**Hand-over after the visit to the lake and marina operators**

They want a solar-powered, radio-controlled robot that cleans the water surface. Today two people in a boat net bottles, bags, leaves and branches, and thin fuel films stay behind. One attendant on the bank should do the round alone.

**What it must do**
- Gather floating litter and hold at least 80 litres, or 20 kg wet. It should also take up a light oil film.
- Work for 3 hours on stored energy at working pace, without sun, and recharge from the sun.
- Make 0.8 m/s in still water, turn on the spot and back out of reeds.
- Work in 0.3 m of fresh water.
- Let one person empty it afloat, without tools, pulling with no more than 100 N.

**Limits**
- It travels in a small van: at most 1.7 m long, 1.1 m wide and 0.6 m high.
- Empty, it weighs at most 55 kg, so that two people can carry it.
- Some sites crane it from a quay, loaded. Their four-leg sling comes with M8 eye bolts, and its legs stand at up to 45 degrees.
- It stays moored outdoors all season, in sun and in gusts of 20 m/s.

**Safety**
- Children reach into this water. Fingers must not reach the drive's moving parts (ISO 13857).
- There must be a stop switch on the craft, and the drives must stop within a second of losing the radio signal.

**Business**
- 50 craft a year. It is a mid-priced professional tool: cost matters, but downtime matters more.
- We are a small light-metal workshop that also works plastics. Tooling must pay back on some tens of craft a year, and there is no assembly line, only a small crew with hand tools.

The designer's answer:

## What the water and the crane ask

I size the structure at the brief's limits: 55 kg of craft and 20 kg of litter, 75 kg or 736 N.

- **Crane:** if only two diagonal legs pull, each lifts 370 N. At 45 degrees it also pulls 370 N sideways.
- **Dry basket:** 200 N of litter, and about 80 N for the basket and the water left in its pad.
- **Drag at 0.8 m/s:** the pressure is ½ × 1000 × 0.8² = 320 Pa. At an estimated draught of 140 mm, floats, basket and guides show about 0.14 m², so I need some 45 N.
- **Wind:** 240 Pa at 20 m/s on a 1.12 m² panel lifts 269 N.

## Where the litter goes

| Choice | Taken | Alternative | Why it loses |
|---|---|---|---|
| Hull | Two floats, basket between | One hull pushing a basket | In 1.7 m a 0.99 m basket leaves 0.7 m of hull; 20 kg then sits 0.85 m from its middle, not 0.14 m |
| Gathering | Fixed guides and a floating weir | Belt conveyor | A third drive; a 250 mm rise at 30 degrees takes 0.43 m and leaves about 48 litres |
| Emptying | Basket draws out aft | Basket lifts out | The solar roof must come off first |
| Steering | Two fixed thrusters | One thruster and a rudder | It stands in the basket's way, and a rudder is dead at standstill |
| Panel | Flexible laminate, 2.9 kg | Glass, about 12 kg | Too much weight at the top |
| Floats | Rotomoulded | Welded sheet | Metres of watertight seam on 100 floats a year |

The floats are 195 mm wide and stand 800 mm apart, which leaves a 605 mm channel. The same float serves both sides, so one mould is enough. Together they displace an estimated 114 litres, against 75 kg at the limit.

## Getting litter in and keeping it there

Two HDPE guides splay out by 22 degrees, to about 720 mm across their tips. Their aft ends stand 10 mm inside the basket's mouth posts, so nothing hangs up there.

Behind the sill hinges a flap with foam along its crest. The foam lifts 1.8 N at 131 mm; the metal weighs 1.5 N in water at about 85 mm. That leaves 0.1 N m to raise it. The flow ahead bows it under; going astern, the flow shuts it against the posts.

The basket is 990 × 450 × 250 mm and holds about 96 litres between posts and aft grilles. A sorbent pad of 440 × 220 × 40 mm stands between the grilles. Foam floats of 4.5 litres on both sides carry the aft end, and go out with the load.

## Drawing the basket

Its flanges slide in HDPE rails with 3 mm of room at each side. At a friction of 0.3, 280 N takes 84 N to pull. The port plunger stays up after a quarter turn; the starboard one can't be left open, and drops into a second notch after 450 mm. That is the limit afloat. Ashore, two wheels carry the aft end.

With the basket drawn, its weight hangs near the aft beam: 140 N a side, about 165 mm from the middle of the foot. That is 23 N m, or 16 MPa at the drilled section of the 30 × 30 × 2 mm tube.

## Metal frames on plastic floats

Three crossbeams join the floats. HDPE shrinks unevenly and grows in the sun, so only the middle feet are clamped. The outer feet slide under washers, 9 mm each way: 5.2 for 1 % of scatter over 520 mm, 2.3 for 30 K and 1.5 for the frame. The rails get slots for the same reason.

The hoist pulls on sockets over the posts. With the eye 222 mm above the beam, 370 N sideways gives 82 N m. Bent across its corner, the post sees about 59 MPa at its foot. The fore-and-aft share of the pull would also tip the feet. The roof frame ties the fore and aft posts together against this, so the craft is craned with its roof on. But that roof comes off with four knobs, so fixed bracing must hold the posts without it; its size has to be worked out, and it adds weight.

## Thrust, guards and energy

Each bought thruster gives an estimated 35 N, and 28 N inside a guard with 8 mm slots; with the 6 mm ones it is to be tested. Two give 56 N against 45 N of drag. To push 22.5 N through the guard, a propeller makes about 28 N; at 75 mm pitch that takes 28 × 0.075 / 2π = 0.33 N m, before blade drag. The motor gives 0.4 N m continuously and 0.47 at its peak, with no reducer, so the full 35 N, at 0.42 N m, is for short spells; its own water-lubricated bearings carry the thrust. One ahead and one astern turn the craft with 28 × 0.8 = 22 N m.

The thrusters lie in cut-away sterns, with the guards' floors 5 mm above keel level. Guard slots are 6 mm wide and, by the way round the duct, at least 20 mm from the blades.

Two packs of 12.8 V and 30 Ah hold 768 Wh: 3 hours at a cruising draw of 250 W, 2 hours at the full 360 W. They lie under the roof's nose, to balance box and thrusters. At its full 190 W the panel would refill them in about four hours; its curved nose catches less sun, so it takes longer.

## Pieces and how they are made

| Pieces | Material | Process and what it asks |
|---|---|---|
| Floats | HDPE | Rotomoulded, 4 mm wall; rounded corners, parting at the widest line, ten inserts bolted into the mould |
| Guides, arms | HDPE | Routed from sheet; flat outlines |
| Rails | HDPE | Sawn bar, grooved and drilled |
| Sides, stern panel, cradles, feet, guards, brackets | Aluminium 5052-H32 | Laser-cut, folded where needed; this alloy bends cold |
| Basket tray, grilles, roof backing | Aluminium 5052-H32 | Turret-punched, because there are hundreds of like holes; then folded or rolled |
| Beams, posts, purlins, bars | Aluminium 6061-T6 | Sawn tube, drilled and welded; closed tubes need vents |
| Roof ribs, stern handle | Aluminium 6061-T6 | Bent tube; the handle's 45 mm radius stretches its outside by 10 / 45 = 22 %, too much for T6, so it must be bent soft and hardened after |
| Flap and basket floats | Closed-cell foam | Cut from sheet or plank, bonded |
| Control board | FR4 | Etched, placed and coated |

Steel fasteners are stainless 316. Thrusters, packs, panel, rubber edging, solar charger, speed controllers, radio, enclosure, plungers and wheels are bought.

## Wires and the stop

Each pack has a 20 A fuse and its own ideal diode, so neither feeds the other. An 80 A isolator at the stern cuts both drives and the logic; charging stays ahead of it. Motor leads leave the guards by open slots, so a guard comes off without its thruster. They run up the floats' inner sides to plugs on the sealed box. The panel lead has an inline plug, so the roof lifts off.

## Building and mending it

1. Mould the floats; weld and coat the frames and bolt them on, middle feet first.
2. Fit rails, guides, thrusters and guards.
3. Fit the electronics box and cables.
4. Slide in the basket; fit the sides loosely.
5. Strap in the packs and lower the roof.
6. Tighten four star knobs, then the sides, and close the stern.

Two screws free a guard's door to clear a propeller. Four knobs and a plug free the roof, then two straps and a plug free a pack.

## Check against the brief

| Target | Verdict |
|---|---|
| 80 litres | Met: about 96 |
| 20 kg | To be tested: with the basket home, an estimated 91 mm of stern freeboard if centred and 54 if packed aft |
| Oil film | To be tested |
| 3 hours | 768 / 250 = 3.1 h; the cruising draw is to be tested, and above 256 W the packs must grow |
| Solar recharge | Met: 190 W panel |
| 0.8 m/s, turning, backing | To be tested with the 6 mm slots; 56 N static thrust, estimated for 8 mm ones, against 45 N; thrust falls under way and litter adds draught, so both have to be worked out at 0.8 m/s with 20 kg aboard |
| 0.3 m of water | To be tested: estimated stern draught 234 mm with the basket home; drawn with 20 kg in it, the basket may touch the ground |
| Emptying by one person, 100 N | 84 N calculated, no tools; to be tested; missed afloat with 20 kg packed aft |
| Size | Met: 1500 × 995 × 535 mm |
| 55 kg | To be tested: specified at 46 kg, from a sum by groups, so weigh the first craft |
| Craning | Missed with the roof off, until fixed bracing holds the posts; to be tested with it on: 59 MPa calculated at the posts |
| Gusts | Up to 90 N a fore roof knob, since the panel reaches forward; mooring to be tested, and its points are still to be chosen |
| All season in the sun | Not shown: HDPE and foam need weather-resistant grades, and their ageing is to be tested |
| ISO 13857 | Met for people from 3 years: 6 mm slots at 20 mm or more |
| Stop switch | Met: latching 80 A isolator at the stern, for 30 A |
| Stop on signal loss | To be tested; the firmware is still to be written |
| Mid price | Not costed; the tooling's payback over 50 craft a year has to be worked out too |

**Trade-offs I accept, and changes I ask for**
- With 20 kg packed aft and the basket at its out-stop, the deck's end goes an estimated 20 mm under. Such a load must be drawn ashore until more foam carries the basket's aft end; how much keeps the deck dry and the basket off the ground in 0.3 m has to be worked out, and it may add drag.
- Guard slots of 8 mm would suit people only from 14 years; 6 mm at 20 mm suits children from 3 years, but narrow slots cost thrust. So there are more of them: each guard has 3 % more open area in all than with 8 mm slots, though its screen has 9 % less and its door 7 %. Thrust and cruising draw must be tested with them, and the craft must stay away from bathers; whether the operators can see to that is still to be asked.
- There is no fender at the bow. The guides stand 137 mm and the panel's edging 69 mm ahead of the stems, so the craft comes in stern first. Bare, the thin panel edge could cut a child in the water, so a soft rubber angle, 3 mm thick, is bonded over it, along the front and up both sides as far as the side bodies.
- Moulding over ten inserts must be proved with the first floats.
- The thin basket floor will sag under a full dry load; how far is to be tested.

The model below has neither the fixed bracing nor the added foam yet. Both hold up its release.

design.py (build123d, millimetres) builds the pieces and their assembly, and ends with product, the parts list, where each made piece names the folder of its shop programs. Its other words: bodies: what moves as one, the first standing still; joins: how the copies of a body hold; joints: a tree, each at 0 in the pose drawn; after: joints that move first; holds_by: the pair that keeps a setting, or hand, or load; stops: copies that meet at the end of a range; order: each copy with the way it comes from, and how far; show: about six seconds of the product at work; comes_out: pulls right out; carries: the load of its use; yearly: how many are made in a year; spec: the ratings, loads, sizes and flows of such a product; drives: what moves each axis; tools: tool points with their payload; harnesses: wires and cables with their ends, holds and runs, cut to length. Part 1 of 3:

FILE: design.py
"""Solar water surface cleaning robot: a radio-controlled catamaran that gathers litter in a basket between its floats."""
import functools
import math

from build123d import *


def sin(degrees):
    return math.sin(math.radians(degrees))


def cos(degrees):
    return math.cos(math.radians(degrees))


def tan(degrees):
    return math.tan(math.radians(degrees))


PORT, STARBOARD = SIDES = (1, -1)  # the bow points to -y, and port is +x
CLEAR = {3: 3.4, 4: 4.5, 5: 5.5, 6: 6.6, 8: 9}  # clearance holes, ISO 273 medium
PANEL_HOLE = 9  # M5 under a large washer: it takes up 2 mm of a welded frame's scatter each way
WASHER = {4: (9, 4.3, 0.8), 5: (15, 5.3, 2), 6: (18, 6.4, 1.6), 8: (23, 8.4, 4)}  # outside, bore and thickness: ISO 7089, DIN 7349, ISO 7093 and DIN 6340
WEDGE_WASHER = (13.5, 6.5, 2)  # M6 wedge-locking pair, DIN 25201-4
RIVET_NUT_D, RIVET_NUT_HEAD, RIVET_NUT_L = 7, 13, 10  # M5 with a large flange, as set
ON_BASE = (Align.CENTER, Align.CENTER, Align.MIN)
HANGING = (Align.CENTER, Align.CENTER, Align.MAX)
FLIP = Rot(180, 0, 0)

# Floats
FLOAT_X, FLOAT_L, FLOAT_W = 400, 1300, 195
FLOAT_WALL = 4
DECK_Z, PLINTH_H, PLINTH_EDGE_R = 288, 12, 7
BELLY_Z, SHOULDER_R, BILGE_R = 170, 200, 340  # the widest line, and the side's radii above and below it
STEM_Z, STEM_R, FOREFOOT_R = 200, 900, 250  # the same at bow and stern
CORNER_R = 55
KEEL_EDGE_R = 20
TUNNEL_Z, RAMP_Y, RAMP_L, RAMP_R = 115, 385, 100, 50  # the stern is cut away only over the thruster, which lies right aft
INSERT = {6: (13, 17, 14), 8: (15, 21, 18)}  # moulded-in hexagon inserts with a closed end: across flats, length and thread
INSERT_R, WAIST_W, WAIST_DEPTH = 2.5, 1.5, 1.5  # rounded corners start no crack; the plastic fills the groove round an insert
VENT_PIN_D, VENT_PIN_L, PIN_DRAFT, BOSS_R = 10, 10, 1, 2
VENT_Y = -140

# Batteries: they lie under the roof's nose, where they balance box and thrusters
BATTERY_X, BATTERY_Y, BATTERY_W, BATTERY_L, BATTERY_H, BATTERY_PLAY = 104, -552, 167, 181, 77, 2
BATTERY_SOCKET, BATTERY_FUSE = [Pos(x, BATTERY_L / 2, 54) * Rot(-90, 0, 0) for x in (0, 50)]
CRADLE_T, CRADLE_R, CRADLE_H, END_LIP_W, SIDE_LIP_L = 2, 2, 26, 50, 152
CRADLE_WINDOW_X, CRADLE_WINDOW = 45, (46, 112, 8)
CRADLE_FOLDS = [[(-half, CRADLE_H), (-half, CRADLE_T / 2), (half, CRADLE_T / 2), (half, CRADLE_H)]  # across, then fore and aft
                for half in ((BATTERY_W + CRADLE_T) / 2 + BATTERY_PLAY, (BATTERY_L + BATTERY_PLAY + CRADLE_T) / 2)]
OUTRIGGER_L = 230
STRAP_W, STRAP_T, STRAP_Y = 25, 1, 50
STRAP_SLOT_X, STRAP_SLOT_Z, STRAP_SLOT_L = BATTERY_W / 2 - 1, 8, STRAP_W + 2  # through the bend at the foot of each side lip

# Side bodies
SIDE_X, SIDE_Z, SIDE_L, TOP_Z, SIDE_LEAN = 465, 289, 1290, 525, 4
SKIN_T, SKIN_R = 1.5, 4  # thickness
NOSE_R, NOSE_Z, BAND_W, BAND_TAIL = 205, 13, 85, 20
TOP_FLANGE_W, TOP_FLANGE_Y = 36, -460
GRID, GRID_Y, GRID_Z, GRID_COLUMNS, GRID_ROWS, GRID_D, DRAINS = 60, -625, 16, 11, 4, 10, 21
NOSE_HOLE_R, NOSE_HOLE_STEP, NOSE_HOLES = 185, 21, 4  # the first hole of each row follows the nose
AFT_FLANGE_W, AFT_FLANGE_Z, AFT_NUT_X, AFT_NUT_ZS = 36, (5, 228), 23, (50, 180)
CLINCH_HOLE = 6.4  # for an M5 self-clinching nut
STRIP_W, STRIP_T, STRIP_L, STRIP_X = 35, 2, 1078, 419  # the roof lifts out between the two strips
RIVET_INSET, RIVET_YS, RIVET_HOLE = 24, (-245, 5, 255, 505), 4.1
SIDE_H = (TOP_Z - SIDE_Z) / cos(SIDE_LEAN)
TOP_X = SIDE_X - SIDE_H * sin(SIDE_LEAN)
RIVET_X = TOP_X - RIVET_INSET
NOSE_Y = NOSE_R - SIDE_L / 2
STERN_Y = SIDE_L / 2
WEB_END_Y = STERN_Y - 2 * SKIN_T - SKIN_R
SIDE_SCREW_ZS = (GRID_Z + GRID, GRID_Z + 2 * GRID)
KNEE = SKIN_T / 2 * tan(45 - SIDE_LEAN / 2)
SIDE_FOLD = [(-SKIN_T / 2, 0), (-SKIN_T / 2, SIDE_H - KNEE),
             (-SKIN_T / 2 - (TOP_FLANGE_W - KNEE) * cos(SIDE_LEAN), SIDE_H - KNEE + (TOP_FLANGE_W - KNEE) * sin(SIDE_LEAN))]
AFT_FOLD = [(-SKIN_T / 2, 0), (-SKIN_T / 2, STERN_Y - 1.5 * SKIN_T), (-AFT_FLANGE_W, STERN_Y - 1.5 * SKIN_T)]

# Stern panel
STERN_LIP, STERN_LIP_L = 25, 822
STERN_INSET, STERN_FOOT = 7, 4
ARCH_W, ARCH_H, WINDOW_W, WINDOW_H, ARCH_R = 720, 90, 350, 160, 15  # for the hand at locks, roof knobs and switches
STERN_H = TOP_Z - SIDE_Z
STERN_FOLD = [(-SKIN_T / 2, STERN_H - 40), (-SKIN_T / 2, STERN_H - SKIN_T / 2), (-STERN_LIP, STERN_H - SKIN_T / 2)]
STERN_SCREWS = [(k * (SIDE_X - AFT_NUT_X * cos(SIDE_LEAN) - z * sin(SIDE_LEAN)), z * cos(SIDE_LEAN) - AFT_NUT_X * sin(SIDE_LEAN))
                for k in SIDES for z in AFT_NUT_ZS]

# Roof: stations run forward over the panel from the start of its curve
ROOF_Y, ROOF_Z, ROOF_R, ROOF_ANGLE = -407, 519, 325, 60  # curved one way only, with a straight front edge
PANEL_W, PANEL_L, PANEL_T, PANEL_FRONT = 800, 1400, 2, 393
CELL, CELL_PITCH, CELL_CLIP, CELL_T, CELL_TAB, CELL_MARGIN = 124, 127, 13, 0.5, 6, 20  # the dark faces of 125 mm cells, which lie inside the laminate
STRINGS, CELLS = 6, 10
EDGING_W, EDGING_T, EDGING_Y = 10, 3, -243  # soft rubber over the panel's front edge, and up both sides as far as the side bodies
JUNCTION_W, JUNCTION_L, JUNCTION_H, JUNCTION_Y = 95, 70, 16, 537
LEAD_GLAND_D, LEAD_GLAND_L, JUNCTION_SEAM_Z = 10, 8, 11
BACKING_T = 1.2  # aluminium, so that it grows with its frame in the sun
BREATHER_D, BREATHER_PITCH, BREATHERS, BREATHER_S = 30, 55, (5, 14), -480  # a field of holes in each bay lightens it, and lets air to the adhesive
BAR, BAR_WALL = 20, 1.5  # square tube of the roof, the bearers and the basket's mouth
RIB_XS, RIB_AFT, RIB_FRONT = (-340, 0, 340), -1000, 371
NOSE_BAR_L, PURLIN_L, KNOB_X = 740, 796, 385
ROOF_RIVETS, BLIND_HEAD, BLIND_CONE = range(-960, 0, 230), 7, 120  # ISO 15978
BAY_XS = [x / 2 for x in RIB_XS if x]
PANEL_AFT = PANEL_FRONT - PANEL_L
ROOF_ARC = math.radians(ROOF_ANGLE) * ROOF_R
RIB_DEPTH = PANEL_T + BACKING_T
PURLIN_Z = ROOF_Z - RIB_DEPTH - 1.5 * BAR
BACKING_RIVETS = [(x, s) for s in (*ROOF_RIVETS, RIB_FRONT + BAR / 2) for x in RIB_XS]

# Cross frames
BEAM, BEAM_WALL, BEAM_L = 30, 2, 920
FORE_Y, MID_Y, AFT_Y = BEAM_YS = (-385, 95, 575)
FOOT_W, FOOT_L, FOOT_T, FOOT_R, FOOT_BOLT_Y = 45, 122, 5, 8, 40
ANCHOR_L, ANCHOR_HOLE = 110, 9.5  # the middle feet are clamped, and locate the floats
FOOT_SLEEVE_D, FOOT_SLEEVE_L = 11, 5.5  # fore and aft the screws clamp sleeves, and the feet slide under the washers
FOOT_TRAVEL, FOOT_SWAY = 9, 2  # each way: along, 5.2 for 1 % of shrinkage, 2.3 for 30 K and 1.5 for the frame; across, for a bowed float
CAP_L, CAP_T, CAP_HOLE, SPACER_T = 80, 8, 7, 1
BATTERY_CLIP_X, MOTOR_CLIP_X, CLIP_REACH, CLIP_T, CLIP_PILOT = 150, 284, 13, 1.2, 3.4
BEARER_X = 200
HEAD_WAY = 10  # an M5 screw's head passes one wall of a tube and bears on the other
WELD_VENT = 4.5  # it lets air and water out of a tube that is welded shut at both ends
HOIST_D, HOIST_THREAD_L, HOIST_HOLE, HOIST_YS = 20, 28, 12, (FORE_Y, AFT_Y)  # for the hoist's four M8 x 30 eye bolts, outboard of the panel
HOIST_DRILL, HOIST_DRILL_L = 6.8, 32
GRAB_X, GRAB_REACH, GRAB_R = 290, 110, 45  # the stern handle, which also fends off for stop button and aerial
AERIAL_X, AERIAL_LUG_W, AERIAL_LUG_L, AERIAL_LUG_T, AERIAL_REACH = 282, 30, 48, 3, 30
AERIAL_STUD, AERIAL_STUD_L, AERIAL_HOLE, AERIAL_BASE_D = 12, 12, 12.5, 20  # M12 x 1: the lead's SMA plug, 9.2 over its corners, passes lug and nut
BEAM_Z = DECK_Z + FOOT_T + BEAM / 2
BEAM_TOP = BEAM_Z + BEAM / 2
CAP_Z = PURLIN_Z - BAR / 2 - SPACER_T - CAP_T
POST_X = SIDE_X - (BEAM_TOP - SIDE_Z) * tan(SIDE_LEAN) - (SKIN_T + SPACER_T + BEAM / 2) / cos(SIDE_LEAN)
POST_L = (CAP_Z - BEAM_TOP) / cos(SIDE_LEAN)
POST_NUT_ZS = [z - (SIDE_X - POST_X) * sin(SIDE_LEAN) - (BEAM_TOP - SIDE_Z) * cos(SIDE_LEAN) for z in SIDE_SCREW_ZS]
CAP_X = POST_X - POST_L * sin(SIDE_LEAN)
HOIST_L = math.floor(TOP_Z - SKIN_T - STRIP_T - CAP_Z - CAP_T)
BEARER_L, BEARER_Y = AFT_Y - MID_Y - BEAM, (AFT_Y + MID_Y) / 2

# Bow blades
BLADE_L, BLADE_H, BLADE_T, BLADE_R, BLADE_SPLAY = 445, 105, 6, 6, 22
BLADE_X, BLADE_Y, BLADE_Z = 194, -374, 90
BLADE_BOLTS = (18, 110, 330)
ARM_T, ARM_W, ARM_POST_W, ARM_L, ARM_R = 10, 36, 65, 350, 10
ARM_LUG_T, ARM_LUG_H, ARM_GAP = 8, 110, 8
ARM_H = DECK_Z + FOOT_T - BLADE_Z
ARM_BOLTS = [(ARM_POST_W / 2, ARM_H - drop) for drop in (38, 95)]
ARM_NOTCH = (BLADE_Y - FORE_Y + BEAM / 2 + BLADE_T * sin(BLADE_SPLAY)) / cos(BLADE_SPLAY)

# Basket rails and locks
RAIL_X, RAIL_Y, RAIL_W, RAIL_H, RAIL_L = 228, -400, 35, 25, 988
GROOVE_W, GROOVE_DEPTH, GROOVE_END = 5, 18, 34
GROOVE_FLARE, RAIL_LEAD_IN, FLARE_L = 7.5, 14, 40
BATTERY_CLIP_YS, AERIAL_CLIP_YS = (-210, -50), (-280, -135, 10)
RAIL_BOLT_X, RAIL_SLEEVE_D, RAIL_HOLE = 254, 8, 8.2  # located aft, by the locks
RAIL_SLOT_W, RAIL_TRAVEL = 9, 7.5  # at the other two beams slots let the rail grow and shrink with heat, so far each way
LOCK_X, LOCK_Y, LOCK_Z, LOCK_LUG_L, LOCK_LUG_T = 238, 614, 306, 38, 12
LOCK_PIN, LOCK_STROKE, LOCK_THREAD, LOCK_PITCH, LOCK_THREAD_L, LOCK_HEX_H = 6, 9, 12, 1.5, 22, 6  # index plunger GN 817
NOTCH = 12  # open to the flange's edge, so that both pins drop wherever the basket lies in its play
DRAW = 450  # a second pair of notches stops the drawn basket here
RAIL_Z = DECK_Z + FOOT_T - RAIL_H
GROOVE_Z = (RAIL_H - GROOVE_W) / 2
LOCK_REACH = LOCK_Y - AFT_Y - BEAM / 2

# Basket
BASKET_W, BASKET_Y = 450, -360
BASKET_L, BASKET_H, BASKET_FLANGE, TRAY_T, TRAY_R = 990, 250, 18, 1.2, 2
SLOT_W, SLOT_L, SLOT_PITCH, SLOT_STEP = 6, 50, 12, 60
FLOOR_SLOTS, SLOTS_Y = (7, 67), 440  # crosswise, so that the webs span from wall to wall
WALL_SLOTS, SLOTS_Z = (13, 4), 40  # under water, so that the surface film runs on to the sorbent
GRILLE_Y, GRILLE_H, GRILLE_Z, GRILLE_FLANGE, GRILLE_SLOTS, GRILLE_SLOTS_Z = 925, 240, 4, 20, (33, 3), 115
PAD_W, PAD_T, PAD_H, PAD_STRAP_X, PAD_STRAP_Z = 440, 40, 220, 120, 216
HANDLE_D, HANDLE_WALL, HANDLE_Y, HANDLE_Z, HANDLE_VENT_X = 20, 2, 974, 205, 200
CARRY_Y, CARRY_Z = 555, 232  # the second handle, just ahead of the centre of mass
FLANGE_TAPER, STOP_W, STOP_H, STOP_T = 10, 33, 36, 3
WHEEL_D, WHEEL_W, WHEEL_BORE, WHEEL_Y, WHEEL_Z, AXLE_L = 80, 20, 10, 968, 14, 21  # ashore they carry the drawn basket
BUOY_L, BUOY_H, BUOY_T, BUOY_MITRE = 600, 150, 50, 45  # two foam floats of 4.5 litres carry the aft end afloat, home or drawn
BUOY_Z = SLOTS_Z + ((WALL_SLOTS[1] - 1) * SLOT_PITCH + SLOT_W) / 2
BUOY_STRAP_YS, BUOY_STRAP_Z = [SLOTS_Y + i * SLOT_STEP for i in (1, 6)], BUOY_Z + BUOY_H + SLOT_W / 2
NOTCH_YS = [LOCK_Y - BASKET_Y - out for out in (0, DRAW)]
BASKET_Z = RAIL_Z + GROOVE_Z + TRAY_T - BASKET_H
INSIDE_W = BASKET_W - 2 * TRAY_T
MOUTH_BAR_L, MOUTH_POST_L = INSIDE_W - 2 * TRAY_R, BASKET_H - TRAY_T - 2 * BAR
HALF_TRAY = [((BASKET_W - TRAY_T) / 2, TRAY_T / 2), ((BASKET_W - TRAY_T) / 2, BASKET_H - TRAY_T / 2),
             (BASKET_W / 2 + BASKET_FLANGE, BASKET_H - TRAY_T / 2)]
TRAY_FOLD = [(-x, z) for x, z in reversed(HALF_TRAY)] + HALF_TRAY
HALF_GRILLE = [((INSIDE_W - TRAY_T) / 2, TRAY_T / 2), ((INSIDE_W - TRAY_T) / 2, GRILLE_FLANGE)]
GRILLE_FOLD = [(-x, y) for x, y in reversed(HALF_GRILLE)] + HALF_GRILLE

# Litter flap: a floating weir, hinged behind the sill
FLAP_W, FLAP_H, FLAP_LIP, FLAP_LIP_W, FLAP_LEAN = 445, 160, 16, 430, 56  # afloat and at rest it leans aft, with its crest just out of the water
FLAP_EAR_H, FLAP_EAR_R, FLAP_OFFSET = 30, 7, 11
PIVOT_Y, PIVOT_Z, PIVOT_D, PIVOT_L, PIVOT_PLAY = 34, 13, 6, 10, 0.4
FOAM_H, FOAM_T, FOAM_DROP = 50, 10, 4
TRAY_HOLES = [(PIVOT_Y, PIVOT_Z, CLEAR[4]), (WHEEL_Y, WHEEL_Z, CLEAR[6])]
FLAP_FOLD = [(TRAY_T / 2 - FLAP_OFFSET, 0), (TRAY_T / 2 - FLAP_OFFSET, FLAP_H - TRAY_T / 2), (FLAP_LIP - FLAP_OFFSET, FLAP_H - TRAY_T / 2)]
HALF_EARS = [((FLAP_W - TRAY_T) / 2, TRAY_T / 2 - FLAP_OFFSET), ((FLAP_W - TRAY_T) / 2, FLAP_EAR_R)]
EAR_FOLD = [(-x, y) for x, y in reversed(HALF_EARS)] + HALF_EARS
FLAP_DOWN = 90 + math.degrees((PIVOT_Z + FLAP_OFFSET - FLAP_LIP - TRAY_T) / FLAP_H)  # ashore it lies with its lip on the floor
FLAP_AFLOAT = FLAP_DOWN - FLAP_LEAN
FLAP_SHUT = FLAP_DOWN + math.degrees((PIVOT_Y - FLAP_OFFSET - BAR) / (FLAP_H - TRAY_R - TRAY_T))

# Thrusters: their z runs aft from the back of the motor's base, and their y is up
POD_Y, POD_R, BASE_L, CONE_L, TAIL_Z, TAIL_L = 588, 21, 14, 28, 35, 20
STATOR_D, STATOR_L, AIR_GAP, WEED_GAP, LEAD_Z = 28, 26, 0.1, 1, -8
PROP_D, PROP_PITCH, PROP_BLADES, PROP_Z, PROP_LAND = 76, 75, 3, 20, 0.9
PROP_SECTIONS = [(15, 24, 3.4), (23, 30, 2.8), (31, 34, 2.2), (39, 32, 1.8)]  # radius, chord, thickness
DUCT_FRONT, DUCT_AFT, THROAT_R, DUCT_R = -2, 48, 39, 49
STRUT_SECTIONS = [(19, -7, 12, 4.4), (43, 3, 8, 6)]  # radius, middle, chord, thickness
FOOT_PAD, FOOT_PAD_H, FOOT_PAD_Z, FOOT_PAD_PITCH, PAD_THREAD_L = 30, 53, 22, 19, 6.5
BRACKET_W, BRACKET_T, BRACKET_R = 150, 3, 15
BRACKET_SCREW_X, BRACKET_SCREW_YS, BRACKET_HOLE = 62, (-59, 20), 8  # the holes take 1 % of scatter in the float
STUD_PITCH, STUD_L = (130, 80), 15
SINK_D = 6.72  # for an M3 head, ISO 10642
GUARD_W, GUARD_L, GUARD_H, GUARD_T, GUARD_R = 108, 140, 107, 2, 2  # its floor lies above the keel line
GUARD_SLOT_W, GUARD_SLOT_L, GUARD_PITCH, GUARD_RIB = 6, 44, 8, 4  # ISO 13857, from 3 years: slots of 6 lie 20 or more from the blades
GUARD_SLOTS, GUARD_SLOTS_Y, SCREEN_PITCH, SCREEN_SLOTS = 11, -38, 8, 12
TAB_W, TAB_H = 22, 5  # the guard hangs on the bracket's studs by four tabs
DOOR_FLANGE, DOOR_SLOTS, DOOR_SCREW_Y, DOOR_LAND = 24, 11, 58, 12
DOOR_PLAY = 0.2  # at each side of the guard: room for both coats, so that the flanges lie flat under their screws
GROMMET_HOLE, GROMMET_D, GROMMET_LIP = 12, 16, 1.5
STAY_L, STAY_W, STAY_H, STAY_T, STAY_R, STAY_GAP = 103, 16, 31, 3, 4, 0.8
TIE_Z, TIE_NOTCH_R = 23, 2
GUARD_Y, GUARD_Z = POD_Y + LEAD_Z, TUNNEL_Z - BRACKET_T
POD_Z = GUARD_Z - FOOT_PAD_H
PAD_THREADS = [Pos(i * FOOT_PAD_PITCH / 2, FOOT_PAD_H, FOOT_PAD_Z + j * FOOT_PAD_PITCH / 2) * Rot(-90, 0, 0) for i in SIDES for j in SIDES]
BRACKET_SCREWS = [(i * BRACKET_SCREW_X, y) for i in SIDES for y in BRACKET_SCREW_YS]
GUARD_STUDS = [(i * STUD_PITCH[0] / 2, j * STUD_PITCH[1] / 2) for i in SIDES for j in SIDES]
TONGUE_X = (GUARD_W + STAY_T) / 2 + STAY_GAP
STAY_FOLD = [(TONGUE_X, GROMMET_D / 2 - FOOT_PAD_H), (TONGUE_X, -STAY_T / 2), (STAY_L - STAY_T / 2, -STAY_T / 2), (STAY_L - STAY_T / 2, STAY_H)]
DOOR_Y, DOOR_H = GUARD_L / 2 + GUARD_R, GUARD_H - TAB_H
HALF_DOOR = [((GUARD_W + GUARD_T) / 2 + DOOR_PLAY, y) for y in (DOOR_Y + GUARD_T / 2, DOOR_Y - DOOR_FLANGE)]
DOOR_FOLD = [*reversed(HALF_DOOR), *[(-x, y) for x, y in HALF_DOOR]]
HALF_GUARD = [((GUARD_W - GUARD_T) / 2, GUARD_T / 2 - GUARD_H), ((GUARD_W - GUARD_T) / 2, -GUARD_T / 2), (BRACKET_W / 2, -GUARD_T / 2)]
GUARD_FOLD = [(-x, z) for x, z in reversed(HALF_GUARD)] + HALF_GUARD

# Electronics box: places are measured from the middle of its underside
BOX_Y, BOX_W, BOX_L, BOX_H, LID_H, BOX_WALL, BOX_R = 480, 380, 280, 100, 30, 3, 10
BOX_LUG_YS, BOX_LUG_T, LID_SEAT = (-50, 50), 5, 8
PLATE_W, PLATE_L, PLATE_T, PLATE_Z, PLATE_CORNER = 370, 250, 3, 9, 18
PLATE_WINDOWS = [((0, 0), 100, 50), ((0, -82), 100, 60), ((0, 85), 96, 55), ((138, -15), 66, 90)]  # middle, width and length
PLATE_SCREWS = [(x, y) for x in (-150, 150) for y in (-116, 116)]
BOARD_W, BOARD_L, BOARD_T, BOARD_Y, BOARD_R, BOARD_HOLE = 130, 110, 1.6, 15, 3, 3.2
BOARD_SCREWS = [(x, y) for x in (-60, 60) for y in (-50, 50)] + [(0, -50), (0, 24)]
SOCKETS = {"J1": (32, -31), "J2": (-32, -31), "J3": (0, -5), "J4": (49, 8), "J5": (-49, 8), "J6": (-49, -15), "J7": (38, 46), "J8": (52, 30), "J9": (-52, 30),
           "J11": (49, -15)}
FUSE_HOLDERS, PEG_HOLE, WIRE_HOLE, WIRE_PITCH = {"F1": (27, 8), "F2": (-27, 8), "F3": (-27, -15), "F5": (27, -15)}, 2.4, 5, 14
PANEL_PLUG = (-262, 63, 80)
STANDOFF_D, STANDOFF_L = 4.2, 12
CHARGER_AT, CHARGER_W, CHARGER_L, CHARGER_H, EAR_T = (-127, 58), 113, 100, 40, 3
CHARGER_SCREWS = [(x, y) for x in (-51, 51) for y in (-38, 38)]
ESC_X, ESC_Y, ESC_L, ESC_W, ESC_H, ESC_EAR = 88, -90, 56, 30, 20, 20
RECEIVER_AT, RECEIVER_W, RECEIVER_L, RECEIVER_H = (140, 60), 47, 26, 15
GLAND_Z, BATTERY_GLAND_X, PANEL_GLAND_Y, PANEL_GLAND_Z = 28, 32, -5, 72
GLAND = {16: (20, 24), 20: (24, 28)}  # across flats and height, EN 62444
GLAND_THREAD_L, GLAND_PLAY = 9, 0.4
BATTERY_CABLE, MOTOR_CABLE, COAX = 9.8, 8.5, 3
SOCKET_D, SOCKET_H, SOCKET_GRIP, SOCKET_TAIL = 23, 16, 9, 12  # M23 power socket on an M20 x 1.5 thread
CHARGE_X, JACK_X, JACK_Z = 100, 145, 48
JACK_D, JACK_PITCH, JACK_L, JACK_GRIP, JACK_BODY_L, JACK_NUT_T = 6.35, 0.706, 12, 5, 8, 2  # RP-SMA, 1/4-36 UNS
WHIP_D, WHIP_L, WHIP_REACH = 10, 85, 38
SWITCH_X, SWITCH_Z, SWITCH_D, SWITCH_L = 42, 66, 20, 24
ISOLATOR_D, ISOLATOR_L, ISOLATOR_POLE_X, STOP_STROKE, LUG_T = 40, 45, 11, 6, 1
LID_SCREWS = [(i * (BOX_W / 2 - BOX_R), j * (BOX_L / 2 - BOX_R)) for i in SIDES for j in SIDES]
UNIT_SCREWS = [(CHARGER_AT[0] + x, CHARGER_AT[1] + y) for x, y in CHARGER_SCREWS] + [(k * ESC_X, ESC_Y + j * ESC_EAR) for k in SIDES for j in SIDES]
PLATE_TOP = PLATE_Z + PLATE_T
BATTERY_GLANDS = [Pos(k * BATTERY_GLAND_X, -BOX_L / 2, GLAND_Z) * Rot(90, 0, 0) for k in SIDES]
MOTOR_SOCKETS = [Pos(k * BOX_W / 2, ESC_Y, GLAND_Z) * Rot(0, 90 * k, 0) for k in SIDES]
PANEL_GLAND = Pos(-BOX_W / 2, PANEL_GLAND_Y, PANEL_GLAND_Z) * Rot(0, -90, 0)
BOX_VENT = Pos(BOX_W / 2, PANEL_GLAND_Y, PANEL_GLAND_Z) * Rot(0, 90, 0)
CHARGE_AT = Pos(CHARGE_X, BOX_L / 2, SWITCH_Z) * Rot(-90, 0, 0)
JACKS = [Pos(JACK_X, j * BOX_L / 2, JACK_Z) * Rot(-90 * j, 0, 0) for j in SIDES]
ISOLATOR_AT, SWITCH_AT = [Pos(k * SWITCH_X, BOX_L / 2, SWITCH_Z) * Rot(-90, 0, 0) for k in SIDES]
ISOLATOR_POLES = [Pos(k * ISOLATOR_POLE_X, 0, -ISOLATOR_L) * FLIP for k in SIDES]

# Inserts of a float, by thread: for the frames and for the thruster; and its vent
INSERTS = {8: [Pos(0, y + j * FOOT_BOLT_Y, DECK_Z) for y in BEAM_YS for j in SIDES],
           6: [Pos(x, GUARD_Y + y, TUNNEL_Z) * FLIP for x, y in BRACKET_SCREWS]}
DECK_VENT = Pos(0, VENT_Y, DECK_Z)


# ---- Shared sketches and bodies

def folded(line, thickness, radius):
    """The section of a bent sheet, from the corners of its middle line and its inside radius."""
    with BuildSketch() as section:
        with BuildLine():
            FilletPolyline(line, radius=radius + thickness / 2)
        trace(line_width=thickness)
    return section.sketch


def square_tube(size, wall, length):
    """A length of tube along x, about its middle."""
    with BuildPart() as tube:
        with BuildSketch(Plane.YZ):
            Rectangle(size, size)
            Rectangle(size - 2 * wall, size - 2 * wall, mode=Mode.SUBTRACT)
        extrude(amount=length / 2, both=True)
    return tube.part


def on_roof(station, depth=0, x=0):
    """The place at a depth under the panel's face, with z along its normal."""
    arc = min(max(station, 0), ROOF_ARC)
    return Pos(x, 0, -ROOF_R) * Rot(math.degrees(arc / ROOF_R), 0, 0) * Pos(0, arc - station, ROOF_R - depth)


def roof_layer(aft, front, top, bottom):
    """The side view of a layer of the roof, between two stations and two depths."""
    def at(station, depth):
        return tuple(on_roof(station, depth).position)[1:]

    with BuildSketch(Plane.YZ) as layer:
        with BuildLine():
            Polyline(at(0, top), at(aft, top), at(aft, bottom), at(0, bottom))
            Polyline(at(ROOF_ARC, top), at(front, top), at(front, bottom), at(ROOF_ARC, bottom))
            for depth in (top, bottom):
                ThreePointArc(at(0, depth), at(ROOF_ARC / 2, depth), at(ROOF_ARC, depth))
        make_face()
    return layer.sketch


@functools.cache
def float_body(inset):
    """The float as a solid: its skin, or with an inset the room inside it."""
    def fall(rise, radius):
        return radius - math.sqrt((radius - inset) ** 2 - rise ** 2)

    low, high, steps = -6, DECK_Z - PLINTH_H, 10
    with BuildPart() as hull:
        for z in [low + (high - low) * i / steps for i in range(steps + 1)]:
            side = fall(z - BELLY_Z, SHOULDER_R if z > BELLY_Z else BILGE_R)
            end = fall(z - STEM_Z, STEM_R if z > STEM_Z else FOREFOOT_R)
            with BuildSketch(Plane.XY.offset(z)):
                RectangleRounded(FLOAT_W - 2 * side, FLOAT_L - 2 * end, CORNER_R - (side + inset) / 2)
        loft()
        extrude(hull.faces().sort_by(Axis.Z)[-1], PLINTH_H - inset)
        fillet(hull.edges().group_by(Axis.Z)[-1], PLINTH_EDGE_R - inset)
        fillet(hull.edges().filter_by_position(Axis.Z, high - 0.1, high + 0.1), PLINTH_EDGE_R + inset)
        with BuildSketch(Plane.YZ) as under:  # keel, ramp and tunnel roof
            Polygon((-FLOAT_L, 0), (-FLOAT_L, -TUNNEL_Z), (FLOAT_L, -TUNNEL_Z), (FLOAT_L, TUNNEL_Z),
                    (RAMP_Y + RAMP_L, TUNNEL_Z), (RAMP_Y, 0), align=None)
            fillet([v for v in under.vertices() if abs(v.X) < FLOAT_L / 2], RAMP_R)
            if inset:
                offset(amount=inset)
        extrude(amount=FLOAT_W, both=True, mode=Mode.SUBTRACT)
        fillet([e for e in hull.edges(Select.NEW) if e.geom_type != GeomType.LINE], KEEL_EDGE_R - inset)
    return hull.part


# ---- Floats and battery cradle

def vent_pin(wall=0):
    """The mould's pin, or with a wall the boss that closes over it, a little fuller at its tip."""
    with BuildPart() as pin:
        with Locations((0, 0, -wall / 2)):
            Cone(VENT_PIN_D / 2 + wall - VENT_PIN_L * tan(PIN_DRAFT), VENT_PIN_D / 2 + wall, VENT_PIN_L + wall / 2, align=HANGING)
        fillet(pin.edges().sort_by(Axis.Z)[0], BOSS_R + 0.75 * wall)
    return pin.part


def insert_body(d):
    """Its flats keep it from turning in the plastic, and its waist from pulling out."""
    flats, length, _ = INSERT[d]
    with BuildPart() as body:
        with BuildSketch() as section:
            RegularPolygon(flats / 2, 6, major_radius=False)
            fillet(section.vertices(), INSERT_R)
        extrude(amount=-length)
        fillet(body.edges().group_by(Axis.Z)[0], BOSS_R)
        with BuildSketch(Plane.XY.offset(-length / 2)):
            Circle(flats)
            Circle(flats / 2 - WAIST_DEPTH, mode=Mode.SUBTRACT)
        extrude(amount=-WAIST_W, mode=Mode.SUBTRACT)
    return body.part


def insert_boss(d):
    """The wall as it builds up over an insert."""
    flats, length, _ = INSERT[d]
    with BuildPart() as boss:
        with BuildSketch(Plane.XY.offset(-FLOAT_WALL)) as section:
            RegularPolygon(flats / 2 + FLOAT_WALL, 6, major_radius=False)
            fillet(section.vertices(), INSERT_R + 0.75 * FLOAT_WALL)
        extrude(amount=-length)
        fillet(boss.edges().group_by(Axis.Z)[0], BOSS_R + 0.75 * FLOAT_WALL)
        with Locations((0, 0, -FLOAT_WALL)):
            Cylinder(flats / 2 + 2 * FLOAT_WALL, FLOAT_WALL / 2, align=ON_BASE)
        fillet(boss.faces().filter_by_position(Axis.Z, -FLOAT_WALL - 0.1, -FLOAT_WALL + 0.1)[0].inner_wires().edges(), BOSS_R)
    return boss.part


def make_float():
    """Its skin is whole but for the vent in the deck: all that it carries is screwed to inserts over which the wall closes in the mould."""
    bosses = [(insert_boss(d), insert_body(d), places) for d, places in INSERTS.items()] + [(vent_pin(FLOAT_WALL), vent_pin(), [DECK_VENT])]
    with BuildPart() as hull:
        add(float_body(0))
        add(float_body(FLOAT_WALL), mode=Mode.SUBTRACT)
        for boss, core, places in bosses:
            with Locations(places):
                add(boss)
                add(core, mode=Mode.SUBTRACT)
        with Locations(DECK_VENT):
            Hole(12 / 2, VENT_PIN_L + 2 * FLOAT_WALL)  # M12 x 1.5
    return hull.part


def make_battery_cradle():
    """Lips on all four sides locate the pack, and its straps pass through closed slots."""
    with BuildPart() as cradle:
        for plane, fold, width in zip((Plane.XZ, Plane.YZ), CRADLE_FOLDS, (SIDE_LIP_L, END_LIP_W)):
            with BuildSketch(plane):
                add(folded(fold, CRADLE_T, CRADLE_R))
            extrude(amount=width / 2, both=True)
        with BuildSketch(), GridLocations(2 * CRADLE_WINDOW_X, 0, 2, 1):
            RectangleRounded(*CRADLE_WINDOW)
        extrude(amount=CRADLE_T, mode=Mode.SUBTRACT)
        with GridLocations(2 * STRAP_SLOT_X + STRAP_SLOT_Z, 2 * STRAP_Y, 2, 2):
            Box(STRAP_SLOT_Z, STRAP_SLOT_L, STRAP_SLOT_Z, align=ON_BASE, mode=Mode.SUBTRACT)
    return cradle.part


def make_battery_outrigger():
    with BuildPart() as outrigger:
        add(square_tube(BAR, BAR_WALL, OUTRIGGER_L))
    return outrigger.part


# ---- Cross frames, blades and rails

def make_crossbeam():
    """All three beams are drilled alike, so some holes stay empty; the open ends drain the tube."""
    with BuildPart() as beam:
        add(square_tube(BEAM, BEAM_WALL, BEAM_L))
        with Locations(Plane.XY.offset(BEAM / 2)):
            with GridLocations(2 * RAIL_BOLT_X, 0, 2, 1):
                CounterBoreHole(CLEAR[5] / 2, HEAD_WAY / 2, BEAM / 2)
            with GridLocations(2 * (BATTERY_CLIP_X + CLIP_REACH), 0, 2, 1):
                Hole(CLIP_PILOT / 2, 2 * BEAM_WALL)
            with GridLocations(2 * POST_X, 0, 2, 1):  # vents of the posts
                Hole(WELD_VENT / 2, 2 * BEAM_WALL)
        with Locations(Plane.XZ.offset(BEAM / 2)), GridLocations(2 * (MOTOR_CLIP_X + CLIP_REACH), 0, 2, 1):
            Hole(CLIP_PILOT / 2, 2 * BEAM_WALL)
        with Locations(Plane.XZ.offset(-BEAM / 2)), GridLocations(2 * GRAB_X, 0, 2, 1):  # vents of the stern handle
            Hole(WELD_VENT / 2, 2 * BEAM_WALL)
    return beam.part


def make_hoist_socket():
    with BuildPart() as socket:
        Cylinder(HOIST_D / 2, HOIST_L, align=ON_BASE)
        with Locations((0, 0, HOIST_L)):
            CounterBoreHole(HOIST_DRILL / 2, 8 / 2, HOIST_THREAD_L, HOIST_DRILL_L)  # M8
    return socket.part


def make_stern_handle():
    with BuildPart() as handle:
        with BuildLine():
            FilletPolyline((-GRAB_X, 0), (-GRAB_X, GRAB_REACH), (GRAB_X, GRAB_REACH), (GRAB_X, 0), radius=GRAB_R)
        with BuildSketch(Plane.XZ), Locations((-GRAB_X, 0)):
            Circle(HANDLE_D / 2)
            Circle(HANDLE_D / 2 - HANDLE_WALL, mode=Mode.SUBTRACT)
        sweep()
    return handle.part


def make_aerial_lug():
    with BuildPart() as lug:
        with Locations((0, AERIAL_REACH - AERIAL_LUG_L / 2)):
            Box(AERIAL_LUG_W, AERIAL_LUG_L, AERIAL_LUG_T, align=ON_BASE)
        Hole(AERIAL_HOLE / 2)
    return lug.part


def make_beam_foot():
    with BuildPart() as foot:
        with BuildSketch():
            RectangleRounded(FOOT_W, FOOT_L, FOOT_R)
            with GridLocations(0, 2 * FOOT_BOLT_Y, 1, 2):  # slots take up the float's scatter and its growth in the sun
                RectangleRounded(FOOT_SLEEVE_D + 2 * FOOT_SWAY, FOOT_SLEEVE_D + 2 * FOOT_TRAVEL, FOOT_SLEEVE_D / 2, mode=Mode.SUBTRACT)
        extrude(amount=FOOT_T)
    return foot.part


def make_anchor_foot():
    with BuildPart() as foot:
        with BuildSketch():
            RectangleRounded(FOOT_W, ANCHOR_L, FOOT_R)
            with GridLocations(0, 2 * FOOT_BOLT_Y, 1, 2):
                Circle(ANCHOR_HOLE / 2, mode=Mode.SUBTRACT)
        extrude(amount=FOOT_T)
    return foot.part


def make_post():
    mitre = BEAM / 2 * tan(SIDE_LEAN)
    with BuildPart() as post:
        with BuildSketch(Plane.XZ):
            Polygon((-BEAM / 2, mitre), (BEAM / 2, -mitre), (BEAM / 2, POST_L - mitre), (-BEAM / 2, POST_L + mitre), align=None)
        extrude(amount=BEAM / 2, both=True)
        Box(BEAM - 2 * BEAM_WALL, BEAM - 2 * BEAM_WALL, 3 * POST_L, mode=Mode.SUBTRACT)
        with Locations(Plane.YZ.offset(BEAM / 2)), Locations([(0, z) for z in POST_NUT_ZS]):
            Hole(RIVET_NUT_D / 2, 2 * BEAM_WALL)
    return post.part


def make_post_cap():
    with BuildPart() as cap:
        with Locations(((BEAM - CAP_L) / 2, 0)):
            Box(CAP_L, BEAM, CAP_T, align=ON_BASE)
        with Locations((KNOB_X - CAP_X, 0)):
            Hole(CAP_HOLE / 2)
    return cap.part


def make_box_bearer():
    with BuildPart() as bearer:
        add(square_tube(BAR, BAR_WALL, BEARER_L))
        with Locations([Pos(BOX_Y + y - BEARER_Y, 0, -BAR / 2) * FLIP for y in BOX_LUG_YS]):
            CounterBoreHole(CLEAR[5] / 2, HEAD_WAY / 2, BAR / 2)
    return bearer.part


def lug_outline():
    """The notch lies under the fore beam and up its front, and is welded to both faces."""
    low = ARM_H - ARM_LUG_H
    with BuildSketch() as outline:
        Polygon((0, low), (ARM_POST_W, low), (ARM_POST_W, ARM_H + BEAM), (ARM_NOTCH, ARM_H + BEAM), (ARM_NOTCH, ARM_H), (0, ARM_H), align=None)
        fillet([v for v in outline.vertices() if v.Y < low + 1 or v.X > ARM_NOTCH + 1], ARM_R)
    return outline.sketch


def make_arm_lug():
    with BuildPart() as lug:
        extrude(lug_outline(), ARM_LUG_T / 2, both=True)
        with Locations(ARM_BOLTS):
            Hole(CLEAR[6] / 2)
    return lug.part


def make_guide_arm():
    """It carries the blade against litter and flow, and can be changed; it is no fender."""
    top = ARM_H - ARM_GAP
    with BuildPart() as arm:
        with BuildSketch() as outline:
            Polygon((0, -ARM_W / 2), (ARM_L, -ARM_W / 2), (ARM_L, ARM_W / 2), (ARM_POST_W, ARM_W / 2), (ARM_POST_W, top), (0, top), align=None)
            fillet(outline.vertices(), ARM_R)
            with Locations([(x, 0) for x in BLADE_BOLTS] + ARM_BOLTS):
                Circle(CLEAR[6] / 2, mode=Mode.SUBTRACT)
        extrude(amount=ARM_T / 2, both=True)
    return arm.part


def make_litter_guide():
    with BuildPart() as blade:
        with BuildSketch():
            RectangleRounded(BLADE_L, BLADE_H, BLADE_R, align=(Align.MIN, Align.CENTER))
            with Locations([(x, 0) for x in BLADE_BOLTS]):
                Circle(CLEAR[6] / 2, mode=Mode.SUBTRACT)
        extrude(amount=BLADE_T / 2, both=True)
    return blade.part


def rail_pilots():
    return [(RAIL_BOLT_X - RAIL_X, y - RAIL_Y) for y in BATTERY_CLIP_YS + AERIAL_CLIP_YS]


def rail_slots():
    with BuildSketch() as slots, Locations([(RAIL_BOLT_X - RAIL_X, y - RAIL_Y) for y in (FORE_Y, MID_Y)]):
        SlotOverall(RAIL_SLEEVE_D + 2 * RAIL_TRAVEL, RAIL_SLOT_W, rotation=90)
    return slots.sketch


def make_basket_rail():
    half = [(RAIL_L - FLARE_L, GROOVE_W / 2), (RAIL_L, GROOVE_W / 2 + GROOVE_FLARE)]
    with BuildPart() as rail:
        Box(RAIL_W, RAIL_L, RAIL_H, align=(Align.MIN, Align.MIN, Align.CENTER))
        with BuildSketch(Plane.YZ):  # the groove, flared at its mouth
            with Locations((GROOVE_END + RAIL_L / 2, 0)):
                SlotCenterToCenter(RAIL_L, GROOVE_W)
            Polygon(*[(y, -z) for y, z in half], *reversed(half), align=None)
        extrude(amount=GROOVE_DEPTH, mode=Mode.SUBTRACT)
        with BuildSketch():  # lead-in for the basket's wall
            Polygon((0, RAIL_L - FLARE_L), (RAIL_LEAD_IN, RAIL_L), (0, RAIL_L), align=None)
        extrude(amount=RAIL_H, both=True, mode=Mode.SUBTRACT)
        extrude(rail_slots(), RAIL_H, both=True, mode=Mode.SUBTRACT)
        with Locations((RAIL_BOLT_X - RAIL_X, AFT_Y - RAIL_Y)):
            Hole(RAIL_HOLE / 2)
        with Locations(rail_pilots()):
            Hole(CLIP_PILOT / 2)
    return rail.part


def make_lock_lug():
    with BuildPart() as lug:
        with Locations((0, LOCK_LUG_L / 2 - LOCK_REACH)):
            Box(BEAM, LOCK_LUG_L, LOCK_LUG_T, align=HANGING)
        Hole(LOCK_THREAD / 2)  # M12 x 1.5
    return lug.part


# ---- Side bodies and stern panel

def side_web():
    """The flat of a side plate, below its bends, as y and z."""
    with BuildSketch() as web:
        with Locations((-SIDE_L / 2, 0)):
            Rectangle(SIDE_L / 2 + WEB_END_Y, NOSE_Z + NOSE_R, align=Align.MIN)
        fillet(web.vertices().group_by(Axis.X)[0].sort_by(Axis.Y)[-1], NOSE_R)
        with Locations((TOP_FLANGE_Y, 0)):
            Rectangle(WEB_END_Y - TOP_FLANGE_Y, AFT_FLANGE_Z[1], align=Align.MIN)
    return web.sketch


def side_holes():
    """The grid of holes in a side plate's fore half, whose lowest row runs on aft, and the holes for its screws."""
    grid = [(GRID_Y + i * GRID, GRID_Z + j * GRID) for j in range(GRID_ROWS) for i in range(GRID_COLUMNS if j else DRAINS)]
    screws = [(y, z) for y in BEAM_YS for z in SIDE_SCREW_ZS]
    with BuildSketch() as holes:
        with Locations([p for p in grid if p not in screws and (p[0] > NOSE_Y - GRID / 2 or math.dist(p, (NOSE_Y, NOSE_Z)) < NOSE_HOLE_R - GRID / 2)]):
            Circle(GRID_D / 2)
        with Locations((NOSE_Y, GRID_Z)), PolarLocations(NOSE_HOLE_R, NOSE_HOLES, 180, -NOSE_HOLES * NOSE_HOLE_STEP):
            Circle(GRID_D / 2)
        with Locations(screws):
            Circle(PANEL_HOLE / 2)
    return holes.sketch


@functools.cache
def make_port_side():
    top = Plane(Pos(0, 0, SIDE_H) * Rot(0, SIDE_LEAN, 0))
    with BuildPart() as side:
        with BuildSketch(Plane.YZ):
            add(side_web())
        extrude(amount=-SKIN_T)
        with BuildSketch(Plane.XZ.offset(-TOP_FLANGE_Y)):
            add(folded(SIDE_FOLD, SKIN_T, SKIN_R))
        extrude(amount=WEB_END_Y - TOP_FLANGE_Y, dir=(0, 1, 0))
        with BuildSketch(top), Locations((-TOP_FLANGE_W, WEB_END_Y)):  # the top flange runs on over the corner
            Rectangle(TOP_FLANGE_W - 2 * SKIN_R, STERN_Y - WEB_END_Y, align=Align.MIN)
        extrude(amount=-SKIN_T)
        with BuildSketch(Plane.XY.offset(AFT_FLANGE_Z[0])):
            add(folded(AFT_FOLD, SKIN_T, SKIN_R))
        extrude(amount=AFT_FLANGE_Z[1] - AFT_FLANGE_Z[0], dir=(0, 0, 1))
        with BuildSketch(Plane.YZ):
            add(side_holes())
        extrude(amount=-SKIN_T, mode=Mode.SUBTRACT)
        with Locations(top), Locations([(-RIVET_INSET, y) for y in RIVET_YS]):
            Hole(RIVET_HOLE / 2, 2 * SKIN_T)
        with Locations(top), Locations([(-RIVET_INSET, y) for y in HOIST_YS]):
            Hole(HOIST_HOLE / 2, 2 * SKIN_T)
        with Locations(Plane.XZ.offset(-WEB_END_Y)), Locations([(-AFT_NUT_X, z) for z in AFT_NUT_ZS]):
            Hole(CLINCH_HOLE / 2, STERN_Y - WEB_END_Y)
    return side.part


def make_starboard_side():
    with BuildPart() as side:
        mirror(make_port_side(), Plane.YZ)
    return side.part


def make_nose_band():
    with BuildPart() as band:
        with BuildSketch(Plane.YZ):
            with BuildLine():
                arc = CenterArc((0, 0), NOSE_R - SKIN_T / 2, 90, 90)
                PolarLine(arc @ 0, BAND_TAIL, 0)
            trace(line_width=SKIN_T)
        extrude(amount=BAND_W / 2, both=True)
    return band.part


def make_edge_strip():
    with BuildPart() as strip:
        Box(STRIP_W, STRIP_L, STRIP_T, align=(Align.CENTER, Align.MIN, Align.CENTER))
        with Locations([(RIVET_X - STRIP_X, y - TOP_FLANGE_Y) for y in RIVET_YS]):
            Hole(RIVET_HOLE / 2)
        with Locations([(RIVET_X - STRIP_X, y - TOP_FLANGE_Y) for y in HOIST_YS]):
            Hole(HOIST_HOLE / 2)
    return strip.part


def stern_web():
    """The upright of the stern panel, as x and z."""
    top = STERN_H - SKIN_T - SKIN_R - 2
    half = [(WINDOW_W / 2, WINDOW_H), (WINDOW_W / 2, ARCH_H), (ARCH_W / 2, ARCH_H), (ARCH_W / 2, STERN_FOOT),
            *[(SIDE_X - STERN_INSET - z * tan(SIDE_LEAN), z) for z in (STERN_FOOT, top)]]
    with BuildSketch() as web:
        Polygon(*half, *[(-x, z) for x, z in reversed(half)], align=None)
        fillet([v for v in web.vertices() if abs(v.X) < ARCH_W / 2 + 1], ARCH_R)
        with Locations(STERN_SCREWS):
            Circle(PANEL_HOLE / 2, mode=Mode.SUBTRACT)
    return web.sketch


def make_stern_panel():
    with BuildPart() as panel:
        with BuildSketch(Plane.XZ):
            add(stern_web())
        extrude(amount=SKIN_T, dir=(0, -1, 0))
        with BuildSketch(Plane.YZ):
            add(folded(STERN_FOLD, SKIN_T, SKIN_R))
        extrude(amount=STERN_LIP_L / 2, both=True)
    return panel.part


# ---- Roof and solar panel

def make_roof_rib():
    with BuildPart() as rib:
        extrude(roof_layer(RIB_AFT, RIB_FRONT, RIB_DEPTH, RIB_DEPTH + BAR), BAR / 2, both=True)
        extrude(roof_layer(RIB_AFT, RIB_FRONT, RIB_DEPTH + BAR_WALL, RIB_DEPTH + BAR - BAR_WALL), BAR / 2 - BAR_WALL, both=True, mode=Mode.SUBTRACT)
        with Locations([on_roof(s, RIB_DEPTH) for s in ROOF_RIVETS]):
            Hole(RIVET_HOLE / 2, 2 * BAR_WALL)
    return rib.part


def make_purlin():
    with BuildPart() as purlin:
        add(square_tube(BAR, BAR_WALL, PURLIN_L))
        with Locations(Pos(0, 0, -BAR / 2) * FLIP), GridLocations(2 * KNOB_X, 0, 2, 1):
            Hole(RIVET_NUT_D / 2, 2 * BAR_WALL)
    return purlin.part


def make_nose_bar():
    with BuildPart() as bar:
        add(square_tube(BAR, BAR_WALL, NOSE_BAR_L))
        with Locations([(x, 0, BAR / 2) for x in RIB_XS]):
            Hole(RIVET_HOLE / 2, 2 * BAR_WALL)
        with Locations(Plane.XZ.offset(-BAR / 2)), Locations([(x, 0) for x in RIB_XS]):  # the ribs' low ends drain into the open-ended bar
            Hole(WELD_VENT / 2, 2 * BAR_WALL)
    return bar.part


def make_roof_backing():
    with BuildPart() as backing:
        extrude(roof_layer(PANEL_AFT, PANEL_FRONT, PANEL_T, RIB_DEPTH), PANEL_W / 2, both=True)
        with Locations([on_roof(s, PANEL_T, x) for x, s in BACKING_RIVETS]):
            CounterSinkHole(RIVET_HOLE / 2, BLIND_HEAD / 2, 2 * BACKING_T, BLIND_CONE)
        with BuildSketch(), Locations([(x, -BREATHER_S) for x in BAY_XS]), GridLocations(BREATHER_PITCH, BREATHER_PITCH, *BREATHERS):
            Circle(BREATHER_D / 2)
        extrude(amount=-2 * RIB_DEPTH, mode=Mode.SUBTRACT)
    return backing.part


def make_solar_laminate():
    with BuildPart() as laminate:
        extrude(roof_layer(PANEL_AFT, PANEL_FRONT, 0, PANEL_T), PANEL_W / 2, both=True)
    return laminate.part

def make_cell_string():
    """Ten silicon cells with clipped corners, joined by their tabs."""
    gap = (CELL_PITCH - CELL) / 2
    front = PANEL_FRONT - CELL_MARGIN + gap
    edge = [(CELL_TAB / 2, gap), (CELL / 2 - CELL_CLIP, gap), (CELL / 2 + 1, gap + CELL_CLIP + 1)]
    with BuildPart() as string:
        extrude(roof_layer(front - CELLS * CELL_PITCH + gap / 2, front - gap / 2, -CELL_T, 0), CELL / 2, both=True)
        with BuildSketch(*[Plane(on_roof(front - i * CELL_PITCH)) for i in range(CELLS + 1)]), PolarLocations(0, 2):
            Polygon(*[(x, -y) for x, y in edge], *reversed(edge), align=None)
        extrude(amount=PANEL_T, both=True, mode=Mode.SUBTRACT)
    return string.part


def make_panel_edging():
    """A soft angle over the panel's thin edge, wherever it stands ahead of the side bodies."""
    with BuildPart() as edging:
        extrude(roof_layer(PANEL_AFT, PANEL_FRONT + EDGING_T, -EDGING_T, RIB_DEPTH + EDGING_T), PANEL_W / 2 + EDGING_T, both=True)
        extrude(roof_layer(PANEL_AFT, PANEL_FRONT, 0, RIB_DEPTH + 2 * EDGING_T), PANEL_W / 2, both=True, mode=Mode.SUBTRACT)
        extrude(roof_layer(PANEL_AFT, PANEL_FRONT - EDGING_W, -2 * EDGING_T, PANEL_T), PANEL_W / 2 - EDGING_W, both=True, mode=Mode.SUBTRACT)
        with Locations((0, EDGING_Y, 0)):
            Box(2 * PANEL_W, 2 * PANEL_L, 2 * PANEL_L, align=(Align.CENTER, Align.MIN, Align.CENTER), mode=Mode.SUBTRACT)
    return edging.part


def make_junction_box():
    with BuildPart() as box:
        with BuildSketch():
            RectangleRounded(JUNCTION_W, JUNCTION_L, 8)
        extrude(amount=JUNCTION_H)
        fillet(box.edges().group_by(Axis.Z)[-1], 3)
        with BuildSketch(Plane.XY.offset(JUNCTION_SEAM_Z)):  # seam of the lid
            Rectangle(2 * JUNCTION_W, 2 * JUNCTION_L)
            RectangleRounded(JUNCTION_W - 1.6, JUNCTION_L - 1.6, 7.2, mode=Mode.SUBTRACT)
        extrude(amount=0.8, mode=Mode.SUBTRACT)
        with BuildSketch(Plane.XZ.offset(-JUNCTION_L / 2)), Locations((0, JUNCTION_H / 2)), GridLocations(LEAD_GLAND_D + 1, 0, 2, 1):  # glands of the two leads
            Circle(LEAD_GLAND_D / 2)
        extrude(amount=LEAD_GLAND_L, both=True)
    return box.part


# ---- Basket

def make_basket_tray():
    with BuildPart() as tray:
        with BuildSketch(Plane.XZ):
            add(folded(TRAY_FOLD, TRAY_T, TRAY_R))
        extrude(amount=BASKET_L, dir=(0, 1, 0))
        with Locations([(k * (BASKET_W / 2 + BASKET_FLANGE), y, BASKET_H) for k in SIDES for y in NOTCH_YS]):
            Box(2 * NOTCH, NOTCH, 4 * TRAY_T, mode=Mode.SUBTRACT)
        with Locations([(k * (BASKET_W / 2 + BASKET_FLANGE), 0, BASKET_H) for k in SIDES]):  # the flanges' leading corners
            Box(FLANGE_TAPER / sin(45), FLANGE_TAPER / sin(45), 4 * TRAY_T, rotation=(0, 0, 45), mode=Mode.SUBTRACT)
        with Locations((0, SLOTS_Y)), GridLocations(SLOT_STEP, SLOT_PITCH, *FLOOR_SLOTS):
            Box(SLOT_L, SLOT_W, 4 * TRAY_T, mode=Mode.SUBTRACT)
        with Locations(Plane.YZ), Locations((SLOTS_Y, SLOTS_Z)), GridLocations(SLOT_STEP, SLOT_PITCH, *WALL_SLOTS):
            Box(SLOT_L, SLOT_W, 2 * BASKET_W, mode=Mode.SUBTRACT)
        with Locations(Plane.YZ), Locations([(y, BUOY_STRAP_Z) for y in BUOY_STRAP_YS]):
            Box(SLOT_L, SLOT_W, 2 * BASKET_W, mode=Mode.SUBTRACT)
        for y, z, size in TRAY_HOLES:
            with Locations(Plane.YZ), Locations((y, z)):
                Hole(size / 2)
    return tray.part


def make_basket_grille():
    with BuildPart() as grille:
        extrude(folded(GRILLE_FOLD, TRAY_T, TRAY_R), GRILLE_H, dir=(0, 0, 1))
        with Locations(Plane.XZ), Locations((0, GRILLE_SLOTS_Z)), GridLocations(SLOT_PITCH, SLOT_STEP, *GRILLE_SLOTS):
            Box(SLOT_W, SLOT_L, 4 * TRAY_T, mode=Mode.SUBTRACT)
        with Locations(Plane.XZ), Locations([(k * PAD_STRAP_X, PAD_STRAP_Z) for k in SIDES]):
            Box(SLOT_L, SLOT_W, 4 * TRAY_T, mode=Mode.SUBTRACT)
    return grille.part


def make_mouth_bar():
    with BuildPart() as bar:
        add(square_tube(BAR, BAR_WALL, MOUTH_BAR_L))
        with Locations(Plane.XZ), GridLocations(MOUTH_BAR_L - 2 * BAR, 0, 2, 1):  # drains
            Hole(CLEAR[4] / 2)
    return bar.part


def make_mouth_post():
    with BuildPart() as post:
        add(square_tube(BAR, BAR_WALL, MOUTH_POST_L))
        with Locations(Plane.XZ), GridLocations(MOUTH_POST_L - 2 * BAR, 0, 2, 1):  # drains
            Hole(CLEAR[4] / 2)
    return post.part


def make_basket_handle():
    with BuildPart() as handle:
        with BuildSketch(Plane.YZ):
            Circle(HANDLE_D / 2)
            Circle(HANDLE_D / 2 - HANDLE_WALL, mode=Mode.SUBTRACT)
        extrude(amount=INSIDE_W / 2, both=True)
        with Locations(Plane.XY.offset(-HANDLE_D / 2)), GridLocations(2 * HANDLE_VENT_X, 0, 2, 1):
            Hole(WELD_VENT / 2, 2 * HANDLE_WALL)
    return handle.part


def make_basket_stop():
    """It meets the rail's end, so the basket can't go in backward either."""
    relief = TRAY_R + 1
    with BuildPart() as stop:
        with BuildSketch() as outline:
            Polygon((0, -relief), (0, -STOP_H), (STOP_W / 4, -STOP_H), (STOP_W, -STOP_H / 3), (STOP_W, 0), (relief, 0), align=None)
            fillet(outline.vertices().group_by(Axis.X)[-1], 3)
        extrude(amount=STOP_T / 2, both=True)
    return stop.part


def make_litter_flap():
    """Under way the flow bows it under, and film and litter run over it; going astern the flow stands it up against the posts."""
    with BuildPart() as flap:
        with BuildSketch(Plane.YZ):
            add(folded(FLAP_FOLD, TRAY_T, TRAY_R))
        extrude(amount=FLAP_LIP_W / 2, both=True)
        extrude(folded(EAR_FOLD, TRAY_T, TRAY_R), FLAP_EAR_H, dir=(0, 0, 1))
        with Locations([Plane.YZ.offset(k * (FLAP_W - TRAY_T) / 2) for k in SIDES]):
            Cylinder(FLAP_EAR_R, TRAY_T)
        with Locations(Plane.YZ):
            Hole((PIVOT_D + PIVOT_PLAY) / 2)
    return flap.part


def make_flap_float():
    with BuildPart() as foam:
        with BuildSketch():
            RectangleRounded(FLAP_LIP_W, FOAM_H, 3)
        extrude(amount=FOAM_T)
    return foam.part


def make_basket_float():
    """Its fore end is mitred, and sheds the flow."""
    mitre = BUOY_T / 2 * tan(BUOY_MITRE)
    with BuildPart() as foam:
        with BuildSketch():
            Polygon((0, 0), (0, -BUOY_L - mitre), (BUOY_T, mitre - BUOY_L), (BUOY_T, 0), align=None)
        extrude(amount=BUOY_H / 2, both=True)
    return foam.part


def make_basket_wheel():
    with BuildPart() as wheel:
        Cylinder(WHEEL_D / 2, WHEEL_W)
        fillet(wheel.edges().filter_by(GeomType.CIRCLE), 3)
        with BuildSketch(*[Plane.XY.offset(k * WHEEL_W / 2) for k in SIDES]):
            Circle(WHEEL_D / 2 - 6)
            Circle(WHEEL_BORE, mode=Mode.SUBTRACT)
        extrude(amount=WHEEL_W / 2 - 3, both=True, mode=Mode.SUBTRACT)
        Hole((WHEEL_BORE + 0.2) / 2)
    return wheel.part
